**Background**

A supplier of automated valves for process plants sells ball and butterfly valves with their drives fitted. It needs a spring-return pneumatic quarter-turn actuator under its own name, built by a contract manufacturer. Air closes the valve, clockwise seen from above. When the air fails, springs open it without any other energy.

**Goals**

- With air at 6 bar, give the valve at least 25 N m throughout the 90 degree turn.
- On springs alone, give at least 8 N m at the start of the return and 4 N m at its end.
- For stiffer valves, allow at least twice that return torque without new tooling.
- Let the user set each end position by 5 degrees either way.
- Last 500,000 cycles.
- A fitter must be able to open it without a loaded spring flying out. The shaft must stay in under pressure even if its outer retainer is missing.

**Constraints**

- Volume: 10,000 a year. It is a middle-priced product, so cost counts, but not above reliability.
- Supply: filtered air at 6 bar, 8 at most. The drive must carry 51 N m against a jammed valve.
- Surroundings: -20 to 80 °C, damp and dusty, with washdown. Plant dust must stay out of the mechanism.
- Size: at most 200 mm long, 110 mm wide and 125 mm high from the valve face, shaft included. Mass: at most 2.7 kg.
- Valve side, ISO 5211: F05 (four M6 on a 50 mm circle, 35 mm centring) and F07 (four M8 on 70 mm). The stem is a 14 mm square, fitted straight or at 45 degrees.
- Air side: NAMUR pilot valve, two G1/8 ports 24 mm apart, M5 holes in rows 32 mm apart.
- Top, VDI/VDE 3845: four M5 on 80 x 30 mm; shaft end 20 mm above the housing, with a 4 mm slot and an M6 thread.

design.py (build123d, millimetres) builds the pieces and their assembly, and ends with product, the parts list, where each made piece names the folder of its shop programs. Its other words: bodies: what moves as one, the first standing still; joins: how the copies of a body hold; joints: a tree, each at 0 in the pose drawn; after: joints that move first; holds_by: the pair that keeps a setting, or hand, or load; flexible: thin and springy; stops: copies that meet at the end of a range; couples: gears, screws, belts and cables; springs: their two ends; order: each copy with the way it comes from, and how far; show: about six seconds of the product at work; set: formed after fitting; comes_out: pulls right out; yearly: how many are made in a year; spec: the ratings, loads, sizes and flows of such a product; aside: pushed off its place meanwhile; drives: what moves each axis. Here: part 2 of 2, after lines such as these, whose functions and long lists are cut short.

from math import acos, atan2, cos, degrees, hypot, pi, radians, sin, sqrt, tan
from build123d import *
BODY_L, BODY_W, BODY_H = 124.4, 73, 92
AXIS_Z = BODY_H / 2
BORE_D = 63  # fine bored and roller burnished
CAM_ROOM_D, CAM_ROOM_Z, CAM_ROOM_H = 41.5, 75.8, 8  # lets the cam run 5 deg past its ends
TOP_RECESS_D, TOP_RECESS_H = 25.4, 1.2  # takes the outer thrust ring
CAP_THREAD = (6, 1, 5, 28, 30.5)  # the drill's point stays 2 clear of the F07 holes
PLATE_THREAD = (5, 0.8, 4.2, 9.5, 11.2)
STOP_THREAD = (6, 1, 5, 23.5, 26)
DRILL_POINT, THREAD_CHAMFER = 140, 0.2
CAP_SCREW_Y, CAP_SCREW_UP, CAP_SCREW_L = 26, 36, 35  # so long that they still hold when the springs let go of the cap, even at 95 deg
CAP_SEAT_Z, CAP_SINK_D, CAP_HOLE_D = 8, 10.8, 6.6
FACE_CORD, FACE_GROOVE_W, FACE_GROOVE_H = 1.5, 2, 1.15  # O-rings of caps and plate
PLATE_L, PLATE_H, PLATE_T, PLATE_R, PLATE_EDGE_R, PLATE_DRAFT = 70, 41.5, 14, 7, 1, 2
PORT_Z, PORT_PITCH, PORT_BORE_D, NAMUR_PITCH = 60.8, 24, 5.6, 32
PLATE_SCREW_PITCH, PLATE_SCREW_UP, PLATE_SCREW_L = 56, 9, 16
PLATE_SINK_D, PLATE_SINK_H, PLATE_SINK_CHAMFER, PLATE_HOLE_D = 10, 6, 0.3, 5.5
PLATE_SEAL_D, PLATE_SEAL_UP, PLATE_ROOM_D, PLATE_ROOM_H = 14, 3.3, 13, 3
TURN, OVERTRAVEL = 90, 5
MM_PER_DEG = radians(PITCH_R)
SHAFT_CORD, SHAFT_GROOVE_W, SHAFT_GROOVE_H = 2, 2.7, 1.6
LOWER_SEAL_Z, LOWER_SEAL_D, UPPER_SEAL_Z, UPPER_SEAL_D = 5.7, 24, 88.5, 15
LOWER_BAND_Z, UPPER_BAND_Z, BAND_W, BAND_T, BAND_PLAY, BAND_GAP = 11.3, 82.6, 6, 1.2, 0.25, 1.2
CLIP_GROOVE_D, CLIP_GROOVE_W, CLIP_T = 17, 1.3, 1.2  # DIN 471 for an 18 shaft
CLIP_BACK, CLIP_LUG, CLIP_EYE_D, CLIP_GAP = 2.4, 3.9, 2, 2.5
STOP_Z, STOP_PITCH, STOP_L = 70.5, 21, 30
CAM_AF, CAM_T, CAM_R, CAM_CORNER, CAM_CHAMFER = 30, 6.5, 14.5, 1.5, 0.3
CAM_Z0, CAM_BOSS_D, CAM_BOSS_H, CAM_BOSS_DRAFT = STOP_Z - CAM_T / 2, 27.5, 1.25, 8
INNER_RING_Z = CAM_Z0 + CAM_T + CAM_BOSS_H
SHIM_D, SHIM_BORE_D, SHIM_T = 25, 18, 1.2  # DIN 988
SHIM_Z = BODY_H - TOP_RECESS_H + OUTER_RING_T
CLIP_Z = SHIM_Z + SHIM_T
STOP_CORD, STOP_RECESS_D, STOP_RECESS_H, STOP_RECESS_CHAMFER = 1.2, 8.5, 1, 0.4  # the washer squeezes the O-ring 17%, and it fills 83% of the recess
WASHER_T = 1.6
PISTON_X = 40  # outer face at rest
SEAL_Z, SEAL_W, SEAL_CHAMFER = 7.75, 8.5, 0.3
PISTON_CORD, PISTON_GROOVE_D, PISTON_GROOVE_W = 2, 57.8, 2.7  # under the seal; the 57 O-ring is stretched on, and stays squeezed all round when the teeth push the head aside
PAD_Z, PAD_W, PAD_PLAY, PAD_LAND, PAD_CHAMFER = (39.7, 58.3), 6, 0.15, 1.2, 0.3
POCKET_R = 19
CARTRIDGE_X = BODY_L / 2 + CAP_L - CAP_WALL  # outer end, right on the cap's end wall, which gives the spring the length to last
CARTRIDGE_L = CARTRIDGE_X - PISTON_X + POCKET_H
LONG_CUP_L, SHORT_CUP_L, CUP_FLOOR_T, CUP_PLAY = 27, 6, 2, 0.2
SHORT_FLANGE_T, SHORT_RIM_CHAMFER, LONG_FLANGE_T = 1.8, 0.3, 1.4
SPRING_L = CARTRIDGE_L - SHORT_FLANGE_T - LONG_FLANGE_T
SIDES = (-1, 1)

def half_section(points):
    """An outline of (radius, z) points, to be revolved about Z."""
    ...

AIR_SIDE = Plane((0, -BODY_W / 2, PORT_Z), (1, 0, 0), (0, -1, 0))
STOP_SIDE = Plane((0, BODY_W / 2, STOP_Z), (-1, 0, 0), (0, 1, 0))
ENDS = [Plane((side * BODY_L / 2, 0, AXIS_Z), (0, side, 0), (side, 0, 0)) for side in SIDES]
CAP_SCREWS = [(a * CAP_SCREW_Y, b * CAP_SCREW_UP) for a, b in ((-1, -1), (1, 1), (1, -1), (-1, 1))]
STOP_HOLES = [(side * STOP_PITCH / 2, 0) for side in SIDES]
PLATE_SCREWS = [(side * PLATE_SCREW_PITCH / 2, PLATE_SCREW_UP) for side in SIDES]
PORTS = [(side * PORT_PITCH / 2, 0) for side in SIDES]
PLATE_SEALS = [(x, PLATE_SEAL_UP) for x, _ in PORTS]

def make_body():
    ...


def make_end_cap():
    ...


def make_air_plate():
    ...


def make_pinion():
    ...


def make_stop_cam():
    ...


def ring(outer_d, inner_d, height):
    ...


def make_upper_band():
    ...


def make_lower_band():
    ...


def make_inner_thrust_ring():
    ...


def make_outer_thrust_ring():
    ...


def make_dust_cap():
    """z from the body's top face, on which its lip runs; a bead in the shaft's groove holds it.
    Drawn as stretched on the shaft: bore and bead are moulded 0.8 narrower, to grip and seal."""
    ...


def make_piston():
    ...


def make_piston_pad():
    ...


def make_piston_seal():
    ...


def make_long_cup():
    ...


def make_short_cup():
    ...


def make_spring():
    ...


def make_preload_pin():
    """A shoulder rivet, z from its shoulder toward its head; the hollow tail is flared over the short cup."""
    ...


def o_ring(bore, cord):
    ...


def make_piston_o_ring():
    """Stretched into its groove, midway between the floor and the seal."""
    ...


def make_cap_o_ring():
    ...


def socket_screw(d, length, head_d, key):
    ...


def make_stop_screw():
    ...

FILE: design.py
def make_lock_nut():
    flats, height, c = 10, 5.2, 0.6
    with BuildPart() as nut:
        with BuildSketch():
            RegularPolygon(flats / 2, 6, major_radius=False)
        extrude(amount=height)
        r = STOP_THREAD[0] / 2
        revolve(half_section([(r, 0), (flats / 2 - 0.1, 0), (flats / 2 + 1, c), (flats / 2 + 1, height - c), (flats / 2 - 0.1, height), (r, height)]), Axis.Z, mode=Mode.INTERSECT)
        chamfer(nut.edges().filter_by(GeomType.CIRCLE).group_by(SortBy.RADIUS)[0], THREAD_CHAMFER)
    return nut.part


def make_circlip():
    r = CLIP_GROOVE_D / 2
    with BuildPart() as clip:
        with BuildSketch():
            Circle(r + CLIP_LUG)
            Rectangle(BORE_D, CLIP_GAP + 4 * CLIP_EYE_D, align=(Align.MIN, Align.CENTER), mode=Mode.INTERSECT)
            with Locations((-CLIP_BACK / 4, 0)):
                Circle(r + 0.75 * CLIP_BACK)
            Circle(r, mode=Mode.SUBTRACT)
            Rectangle(BORE_D, CLIP_GAP, align=(Align.MIN, Align.CENTER), mode=Mode.SUBTRACT)
            with Locations(*((r + CLIP_LUG / 2 - 0.5, side * (CLIP_GAP / 2 + CLIP_EYE_D)) for side in SIDES)):
                Circle(CLIP_EYE_D / 2, mode=Mode.SUBTRACT)
        extrude(amount=CLIP_T)
    return clip.part


# Places: copy 1 is on the left, copy 2 on the right
CAPS = [Location(end) for end in ENDS]
PISTONS = [Location(Plane((side * PISTON_X, 0, AXIS_Z), (0, 0, 1), (-side, 0, 0))) for side in SIDES]
CARTRIDGES = [(side, across * POCKET_R) for side in SIDES for across in SIDES]
OUTER_SEATS = [Location(Plane((side * CARTRIDGE_X, y, AXIS_Z), (0, 0, 1), (-side, 0, 0))) for side, y in CARTRIDGES]
PLATE = Location(AIR_SIDE)
STOPS = [Location(STOP_SIDE) * Location(hole) for hole in STOP_HOLES]  # A, on the right, then B

if __name__ == "__main__":
    cap, cap_o_ring, cap_screw = make_end_cap(), make_cap_o_ring(), socket_screw(CAP_THREAD[0], CAP_SCREW_L, 10, 5)
    plate_o_ring, plate_screw = o_ring(PLATE_SEAL_D, FACE_CORD), socket_screw(PLATE_THREAD[0], PLATE_SCREW_L, 8.5, 4)
    piston, pad, seal, piston_o_ring = make_piston(), make_piston_pad(), make_piston_seal(), make_piston_o_ring()
    spring, long_cup, short_cup, pin = make_spring(), make_long_cup(), make_short_cup(), make_preload_pin()
    stop_screw, stop_o_ring, washer, nut = make_stop_screw(), o_ring(STOP_THREAD[0], STOP_CORD), ring(12, 6.4, WASHER_T), make_lock_nut()
    assembly = Compound(children=[
        Location((0, 0, 0)) * make_body(),  # Body-1
        *[place * cap for place in CAPS],  # End cap
        *[place * Location((0, 0, FACE_GROOVE_H / 2)) * cap_o_ring for place in CAPS],  # Cap O-ring
        *[place * Location((x, y, CAP_SEAT_Z)) * cap_screw for place in CAPS for x, y in CAP_SCREWS],  # Cap screw
        PLATE * make_air_plate(),  # Air plate-1
        *[PLATE * Location((x, y, FACE_GROOVE_H / 2)) * plate_o_ring for x, y in PLATE_SEALS],  # Plate O-ring
        *[PLATE * Location((x, y, PLATE_T - PLATE_SINK_H)) * plate_screw for x, y in PLATE_SCREWS],  # Plate screw
        Location((0, 0, 0)) * make_pinion(),  # Pinion-1
        Location((0, 0, LOWER_SEAL_Z)) * o_ring(LOWER_SEAL_D, SHAFT_CORD),  # Lower shaft O-ring-1
        Location((0, 0, LOWER_BAND_Z)) * make_lower_band(),  # Lower bearing band-1
        Location((0, 0, CAM_Z0)) * make_stop_cam(),  # Stop cam-1
        Location((0, 0, INNER_RING_Z)) * make_inner_thrust_ring(),  # Inner thrust ring-1
        Location((0, 0, UPPER_BAND_Z)) * make_upper_band(),  # Upper bearing band-1
        Location((0, 0, UPPER_SEAL_Z)) * o_ring(UPPER_SEAL_D, SHAFT_CORD),  # Upper shaft O-ring-1
        Location((0, 0, BODY_H - TOP_RECESS_H)) * make_outer_thrust_ring(),  # Outer thrust ring-1
        Location((0, 0, SHIM_Z)) * ring(SHIM_D, SHIM_BORE_D, SHIM_T),  # Shim washer-1
        Location((0, 0, CLIP_Z)) * make_circlip(),  # Circlip-1
        Location((0, 0, BODY_H)) * make_dust_cap(),  # Dust cap-1
        *[place * piston for place in PISTONS],  # Piston
        *[place * Location((0, 0, SEAL_Z)) * piston_o_ring for place in PISTONS],  # Piston O-ring
        *[place * Location((0, 0, SEAL_Z)) * seal for place in PISTONS],  # Piston seal
        *[place * Location((0, 0, z)) * pad for place in PISTONS for z in PAD_Z],  # Piston pad
        *[seat * short_cup for seat in OUTER_SEATS],  # Short spring cup
        *[seat * Location((0, 0, SHORT_CUP_L)) * pin for seat in OUTER_SEATS],  # Preload pin
        *[seat * Location((0, 0, SHORT_FLANGE_T)) * spring for seat in OUTER_SEATS],  # Spring
        *[seat * Location((0, 0, CARTRIDGE_L), (180, 0, 0)) * long_cup for seat in OUTER_SEATS],  # Long spring cup
        *[place * Location((0, 0, CAM_AF / 2 + STOP_L - BODY_W / 2)) * stop_screw for place in STOPS],  # Stop screw
        *[place * Location((0, 0, -STOP_RECESS_H / 2)) * stop_o_ring for place in STOPS],  # Stop O-ring
        *[place * washer for place in STOPS],  # Stop washer
        *[place * Location((0, 0, WASHER_T)) * nut for place in STOPS],  # Lock nut
    ])


def copies(name, *numbers):
    return [f"{name}-{k}" for k in numbers]


def piston_copies(k):
    return [f"Piston-{k}", f"Piston O-ring-{k}", f"Piston seal-{k}", *copies("Piston pad", 2 * k - 1, 2 * k), *copies("Long spring cup", 2 * k - 1, 2 * k)]


def cartridge_steps(k, side):
    outward, inward = [side, 0, 0], [-side, 0, 0]
    return {"group": f"cartridge {k}", "steps": [
        {"put": [f"Long spring cup-{k}"]},
        {"put": [f"Preload pin-{k}"], "from": inward, "travel": 60},
        {"put": [f"Spring-{k}"], "from": outward, "travel": 60},
        {"put": [f"Short spring cup-{k}"], "from": outward, "travel": 10}]}


def piston_steps(k, side):
    return {"group": f"piston {k}", "steps": [
        {"put": [f"Piston-{k}"]},
        {"put": [f"Piston O-ring-{k}"], "from": [side, 0, 0], "travel": 15},
        {"put": [f"Piston seal-{k}"], "from": [side, 0, 0], "travel": 15},
        {"put": copies("Piston pad", 2 * k - 1, 2 * k), "from": [0, side, 0], "travel": 10}]}


def cap_steps(k, side):
    """This end of the body is turned up, so that its cartridges stand upright on their flanges while the cap comes down."""
    return [
        *({"put": [f"@cartridge {n}"], "from": [side, 0, 0], "travel": 40} for n in (2 * k - 1, 2 * k)),
        {"group": f"cap {k}", "steps": [{"put": [f"End cap-{k}"]}, {"put": [f"Cap O-ring-{k}"], "from": [-side, 0, 0], "travel": 10}]},
        {"put": [f"@cap {k}"], "from": [side, 0, 0], "travel": 30},
        {"put": copies("Cap screw", *range(4 * k - 3, 4 * k + 1)), "from": [side, 0, 0], "travel": 60}]


UP, DOWN, FRONT, BACK = [0, 0, 1], [0, 0, -1], [0, -1, 0], [0, 1, 0]
STEEL, NITRILE = {"finish": "stainless steel"}, {"finish": "black rubber", "material": "rubber NBR"}
TRAVEL = [-OVERTRAVEL, TURN + OVERTRAVEL]  # with both stop screws backed off; as drawn they stop it at 0 and 90
MESH_ANGLE = 135  # of the shaft, with its flats on the diagonal, when the first tooth of each rack meets it
STOP_IN, STOP_OUT = -230, 400  # degrees of a stop screw that move its stop by 5 deg each way; for service it screws right out
NUT_LOOSE, NUT_OFF = 270, 7 * 360
AIR_BAR, MOST_BAR, EFFICIENCY = 6, 8, 0.93
RATED, PEAK = (round(EFFICIENCY * 0.1 * bar * pi * BORE_D ** 2 / 4) for bar in (AIR_BAR, MOST_BAR))  # N from each piston: together 7 N m a bar
MOST_TORQUE = 51  # N m at 8 bar, less the springs at rest, rounded up

# Supply: air at 6 bar, 8 at most, from a NAMUR pilot valve on the plate. Port 2 feeds the middle chamber; port 4 vents both spring chambers.
# There is nothing electric: when the air fails, the springs turn the shaft back to stop A, with 11.2 falling to 6.1 N m, or 9.4 to 4.6 after friction.
# Bore, teeth, bands and seals are greased; the stop screws go in with a thread sealant that doesn't set.
product = {
    "name": "Spring-return pneumatic rack-and-pinion actuator, 63 mm bore",
    "yearly": 10000,
    "pieces": {
        "Body": {"folder": "body", "material": "aluminium 6063-T6", "finish": "anodised aluminium",
                 "threads": [{"male": False, "d": 6, "pitch": 1, "from": [x, BODY_W / 2 - STOP_RECESS_H, STOP_Z], "to": [x, CAM_ROOM_D / 2, STOP_Z]} for x, _ in STOP_HOLES]},
        "End cap": {"folder": "end_cap", "material": "aluminium A380", "finish": "#62a683 paint"},
        "Air plate": {"folder": "air_plate", "material": "aluminium A380", "finish": "#b4b4b8 paint"},
        "Pinion": {"folder": "pinion", "material": "alloy steel 42CrMo4", "finish": "nickel"},
        "Stop cam": {"folder": "stop_cam", "material": "sintered steel", "finish": "steel"},  # a sintered alloy steel
        "Lower bearing band": {"folder": "lower_band", "material": "acetal (POM)", "finish": "black plastic", "flexible": True},
        "Upper bearing band": {"folder": "upper_band", "material": "acetal (POM)", "finish": "black plastic", "flexible": True},
        "Inner thrust ring": {"folder": "inner_thrust_ring", "material": "acetal (POM)", "finish": "white plastic"},
        "Outer thrust ring": {"folder": "outer_thrust_ring", "material": "acetal (POM)", "finish": "black plastic"},
        "Dust cap": {"folder": "dust_cap", "material": "rubber NBR", "finish": "black rubber", "flexible": True},
        "Piston": {"folder": "piston", "material": "aluminium A380", "finish": "aluminium"},
        "Piston pad": {"folder": "piston_pad", "material": "acetal (POM)", "finish": "black plastic"},
        "Piston seal": {"folder": "piston_seal", "material": "TPU", "finish": "#d0504e plastic"},  # a hard, self-lubricating polyurethane
        "Spring": {"folder": "spring", "material": "spring steel", "finish": "black paint"},  # valve spring wire EN 10270-2 VDSiCr, shot peened, preset and epoxy coated
        "Long spring cup": {"folder": "long_cup", "material": "acetal (POM)", "finish": "white plastic"},
        "Short spring cup": {"folder": "short_cup", "material": "acetal (POM)", "finish": "white plastic"},
        "Preload pin": {"folder": "preload_pin", "material": "brass C260", "finish": "brass", "set": True},
        "Cap screw": {"bought": f"ISO4762 M6x{CAP_SCREW_L}", **STEEL},  # threaded to the head
        "Plate screw": {"bought": f"ISO4762 M5x{PLATE_SCREW_L}", **STEEL},
        "Stop screw": {"bought": f"ISO4026 M6x{STOP_L}", **STEEL},
        "Stop washer": {"bought": "ISO7089 M6", **STEEL},
        "Lock nut": {"bought": "ISO4032 M6", **STEEL},
        "Shim washer": {"bought": "shim washer DIN 988 18 x 25 x 1.2", "material": "stainless steel 304", "grams": 2.2, **STEEL},
        "Circlip": {"bought": "circlip DIN 471 18 x 1.2", "material": "stainless spring steel 301", "grams": 1.2, "flexible": True, **STEEL},
        "Cap O-ring": {"bought": "O-ring 76 x 1.5 NBR", "grams": 0.5, **NITRILE},
        "Plate O-ring": {"bought": f"ORING {PLATE_SEAL_D}x{FACE_CORD}", **NITRILE},
        "Lower shaft O-ring": {"bought": f"ORING {LOWER_SEAL_D}x{SHAFT_CORD}", **NITRILE},
        "Upper shaft O-ring": {"bought": f"ORING {UPPER_SEAL_D}x{SHAFT_CORD}", **NITRILE},
        "Piston O-ring": {"bought": f"ORING 57x{PISTON_CORD}", **NITRILE},  # 60 Shore A, so that the seal slides lightly; the other O-rings are 70
        "Stop O-ring": {"bought": f"ORING 6x{STOP_CORD}", **NITRILE},
    },
    "bodies": {
        "housing": ["Body-1"],
        "shaft": ["Pinion-1", "Stop cam-1", "Inner thrust ring-1", "Shim washer-1", "Circlip-1", "Dust cap-1", "Lower bearing band-1", "Upper bearing band-1", "Lower shaft O-ring-1", "Upper shaft O-ring-1"],
        "left piston": piston_copies(1),
        "right piston": piston_copies(2),
        "screw A": ["Stop screw-1"],
        "screw B": ["Stop screw-2"],
        "nut A": ["Lock nut-1"],
        "nut B": ["Lock nut-2"],
    },
    "joins": [[f"Preload pin-{k}", f"Short spring cup-{k}", "stake"] for k in (1, 2, 3, 4)],
    "joints": [
        {"name": "output", "type": "hinge", "on": "housing", "moves": "shaft", "at": [0, 0, AXIS_Z], "axis": DOWN, "range": TRAVEL,
         "after": {"stop A": STOP_OUT, "stop B": STOP_OUT}},
        *({"name": f"{name} stroke", "type": "slide", "on": "housing", "moves": f"{name} piston", "at": [side * PISTON_X, 0, AXIS_Z], "axis": [side, 0, 0],
           "range": [angle * MM_PER_DEG for angle in TRAVEL]} for name, side in zip(("left", "right"), SIDES)),
        *({"name": f"stop {name}", "type": "screw", "on": "housing", "moves": f"screw {name}", "at": list(place.position), "axis": BACK, "pitch": STOP_THREAD[1],
           "range": [STOP_IN, STOP_OUT], "after": {"output": TURN / 2, f"lock {name}": NUT_LOOSE}, "holds_by": [f"Lock nut-{k}", f"Stop screw-{k}"]} for k, name, place in zip((1, 2), "AB", STOPS)),
        *({"name": f"lock {name}", "type": "screw", "on": f"screw {name}", "moves": f"nut {name}", "at": list(place.position), "axis": BACK, "pitch": STOP_THREAD[1],
           "range": [0, NUT_OFF], "comes_out": True, "holds_by": [f"Lock nut-{k}", f"Stop washer-{k}"]} for k, name, place in zip((1, 2), "AB", STOPS)),
    ],
    "stops": [{"joint": "output", "at": angle, "between": ["Stop cam-1", f"Stop screw-{k}"]} for k, angle in enumerate(TRAVEL, 1)],
    "couples": [{"follows": f"{name} stroke", "drive": "output", "ratio": MM_PER_DEG, "between": [f"Piston-{k}", "Pinion-1"]} for k, name in ((1, "left"), (2, "right"))],
    "springs": [{"copy": f"Spring-{k}", "from": ["housing", [side * (CARTRIDGE_X - SHORT_FLANGE_T), y, AXIS_Z]],
                 "to": ["left piston" if side < 0 else "right piston", [side * (CARTRIDGE_X - SHORT_FLANGE_T - SPRING_L), y, AXIS_Z]]} for k, (side, y) in enumerate(CARTRIDGES, 1)],
    "drives": [{"joint": f"{name} stroke", "by": ["Body-1", f"Piston-{k}"], "rated": RATED, "peak": PEAK, "speed": 63}  # 90 deg in 0.3 s
               for k, name in ((1, "left"), (2, "right"))],
    "order": [
        *(cartridge_steps(k, side) for k, (side, _) in enumerate(CARTRIDGES, 1)),
        {"group": "shaft", "steps": [
            {"put": ["Pinion-1"]},
            {"put": ["Lower bearing band-1"], "from": DOWN, "travel": 20},
            {"put": ["Lower shaft O-ring-1"], "from": DOWN, "travel": 10},
            {"put": ["Upper bearing band-1"], "from": UP, "travel": 40},
            {"put": ["Upper shaft O-ring-1"], "from": UP, "travel": 30}]},
        *(piston_steps(k, side) for k, side in enumerate(SIDES, 1)),
        {"put": ["Body-1"]},
        # The body stands valve face up. The ring goes through the lower shaft seat into its spot face; the cam comes along the bore and is laid
        # on the ring's pilot. One hand keeps the cam square by its flats while the other pushes the shaft through
        {"put": ["Inner thrust ring-1"], "from": DOWN, "travel": 85},
        {"put": ["Stop cam-1"], "path": [[0, 0, -20], [85, 0, 0]]},
        {"put": ["@shaft"], "from": DOWN, "travel": 120},
        {"put": ["Outer thrust ring-1"], "from": UP, "travel": 30},
        {"put": ["Shim washer-1"], "from": UP, "travel": 30},
        {"put": ["Circlip-1"], "from": UP, "travel": 30},
        {"put": ["Dust cap-1"], "from": UP, "travel": 30},
        # The shaft is set to the mesh angle, where its O-rings hold it. The left piston waits against its first tooth until the right one is as far;
        # then both are pushed home together, and spin the shaft back to 0
        {"put": ["@piston 1"], "from": [-1, 0, 0], "travel": 90},
        {"put": ["@piston 2"], "from": [1, 0, 0], "travel": 90, "aside": {copy: [-MESH_ANGLE * MM_PER_DEG, 0, 0] for copy in piston_copies(1) if "cup" not in copy}},
        {"put": copies("Stop screw", 1, 2), "from": BACK, "travel": 30},
        {"put": copies("Stop O-ring", 1, 2), "from": BACK, "travel": 15},
        {"put": copies("Stop washer", 1, 2), "from": BACK, "travel": 15},
        {"put": copies("Lock nut", 1, 2), "from": BACK, "travel": 15},
        *(step for k, side in enumerate(SIDES, 1) for step in cap_steps(k, side)),
        {"group": "plate", "steps": [{"put": ["Air plate-1"]}, {"put": copies("Plate O-ring", 1, 2), "from": BACK, "travel": 10}]},
        {"put": ["@plate"], "from": FRONT, "travel": 20},
        {"put": copies("Plate screw", 1, 2), "from": FRONT, "travel": 30},
    ],
    "show": [
        {"move": {"output": TURN}, "seconds": 1}, {"move": {"output": 0}, "seconds": 1},
        {"move": {"lock A": 90}, "seconds": 0.3}, {"move": {"stop A": STOP_OUT, "output": -OVERTRAVEL}, "seconds": 0.8},
        {"move": {"stop A": 0, "output": 0}, "seconds": 0.8}, {"move": {"lock A": 0}, "seconds": 0.3},
        {"move": {"output": TURN}, "seconds": 1}, {"move": {"output": 0}, "seconds": 1}],
    "spec": {
        "size": [180.4, 95.5, 112], "grams": 2350,
        "mates": [["Air plate-1", "G1/8"], ["Body-1", "PCD 50"], ["Body-1", "PCD 70"], ["Pinion-1", "M6"]],
        "flows": [{"of": "air", "bar": AIR_BAR, "in": [PORTS[0][0], -BODY_W / 2 - PLATE_T + 2, PORT_Z], "out": [-18, 0, 20], "bore": 3},
                  *({"of": "air", "bar": 0, "in": [side * 55, 0, AXIS_Z], "out": [PORTS[1][0], -BODY_W / 2 - PLATE_T + 2, PORT_Z], "bore": 3} for side in SIDES)],
        "loads": [{"in": "Body-1", "bar": MOST_BAR}, {"joint": "output", "newton_metres": MOST_TORQUE}],
    },
}
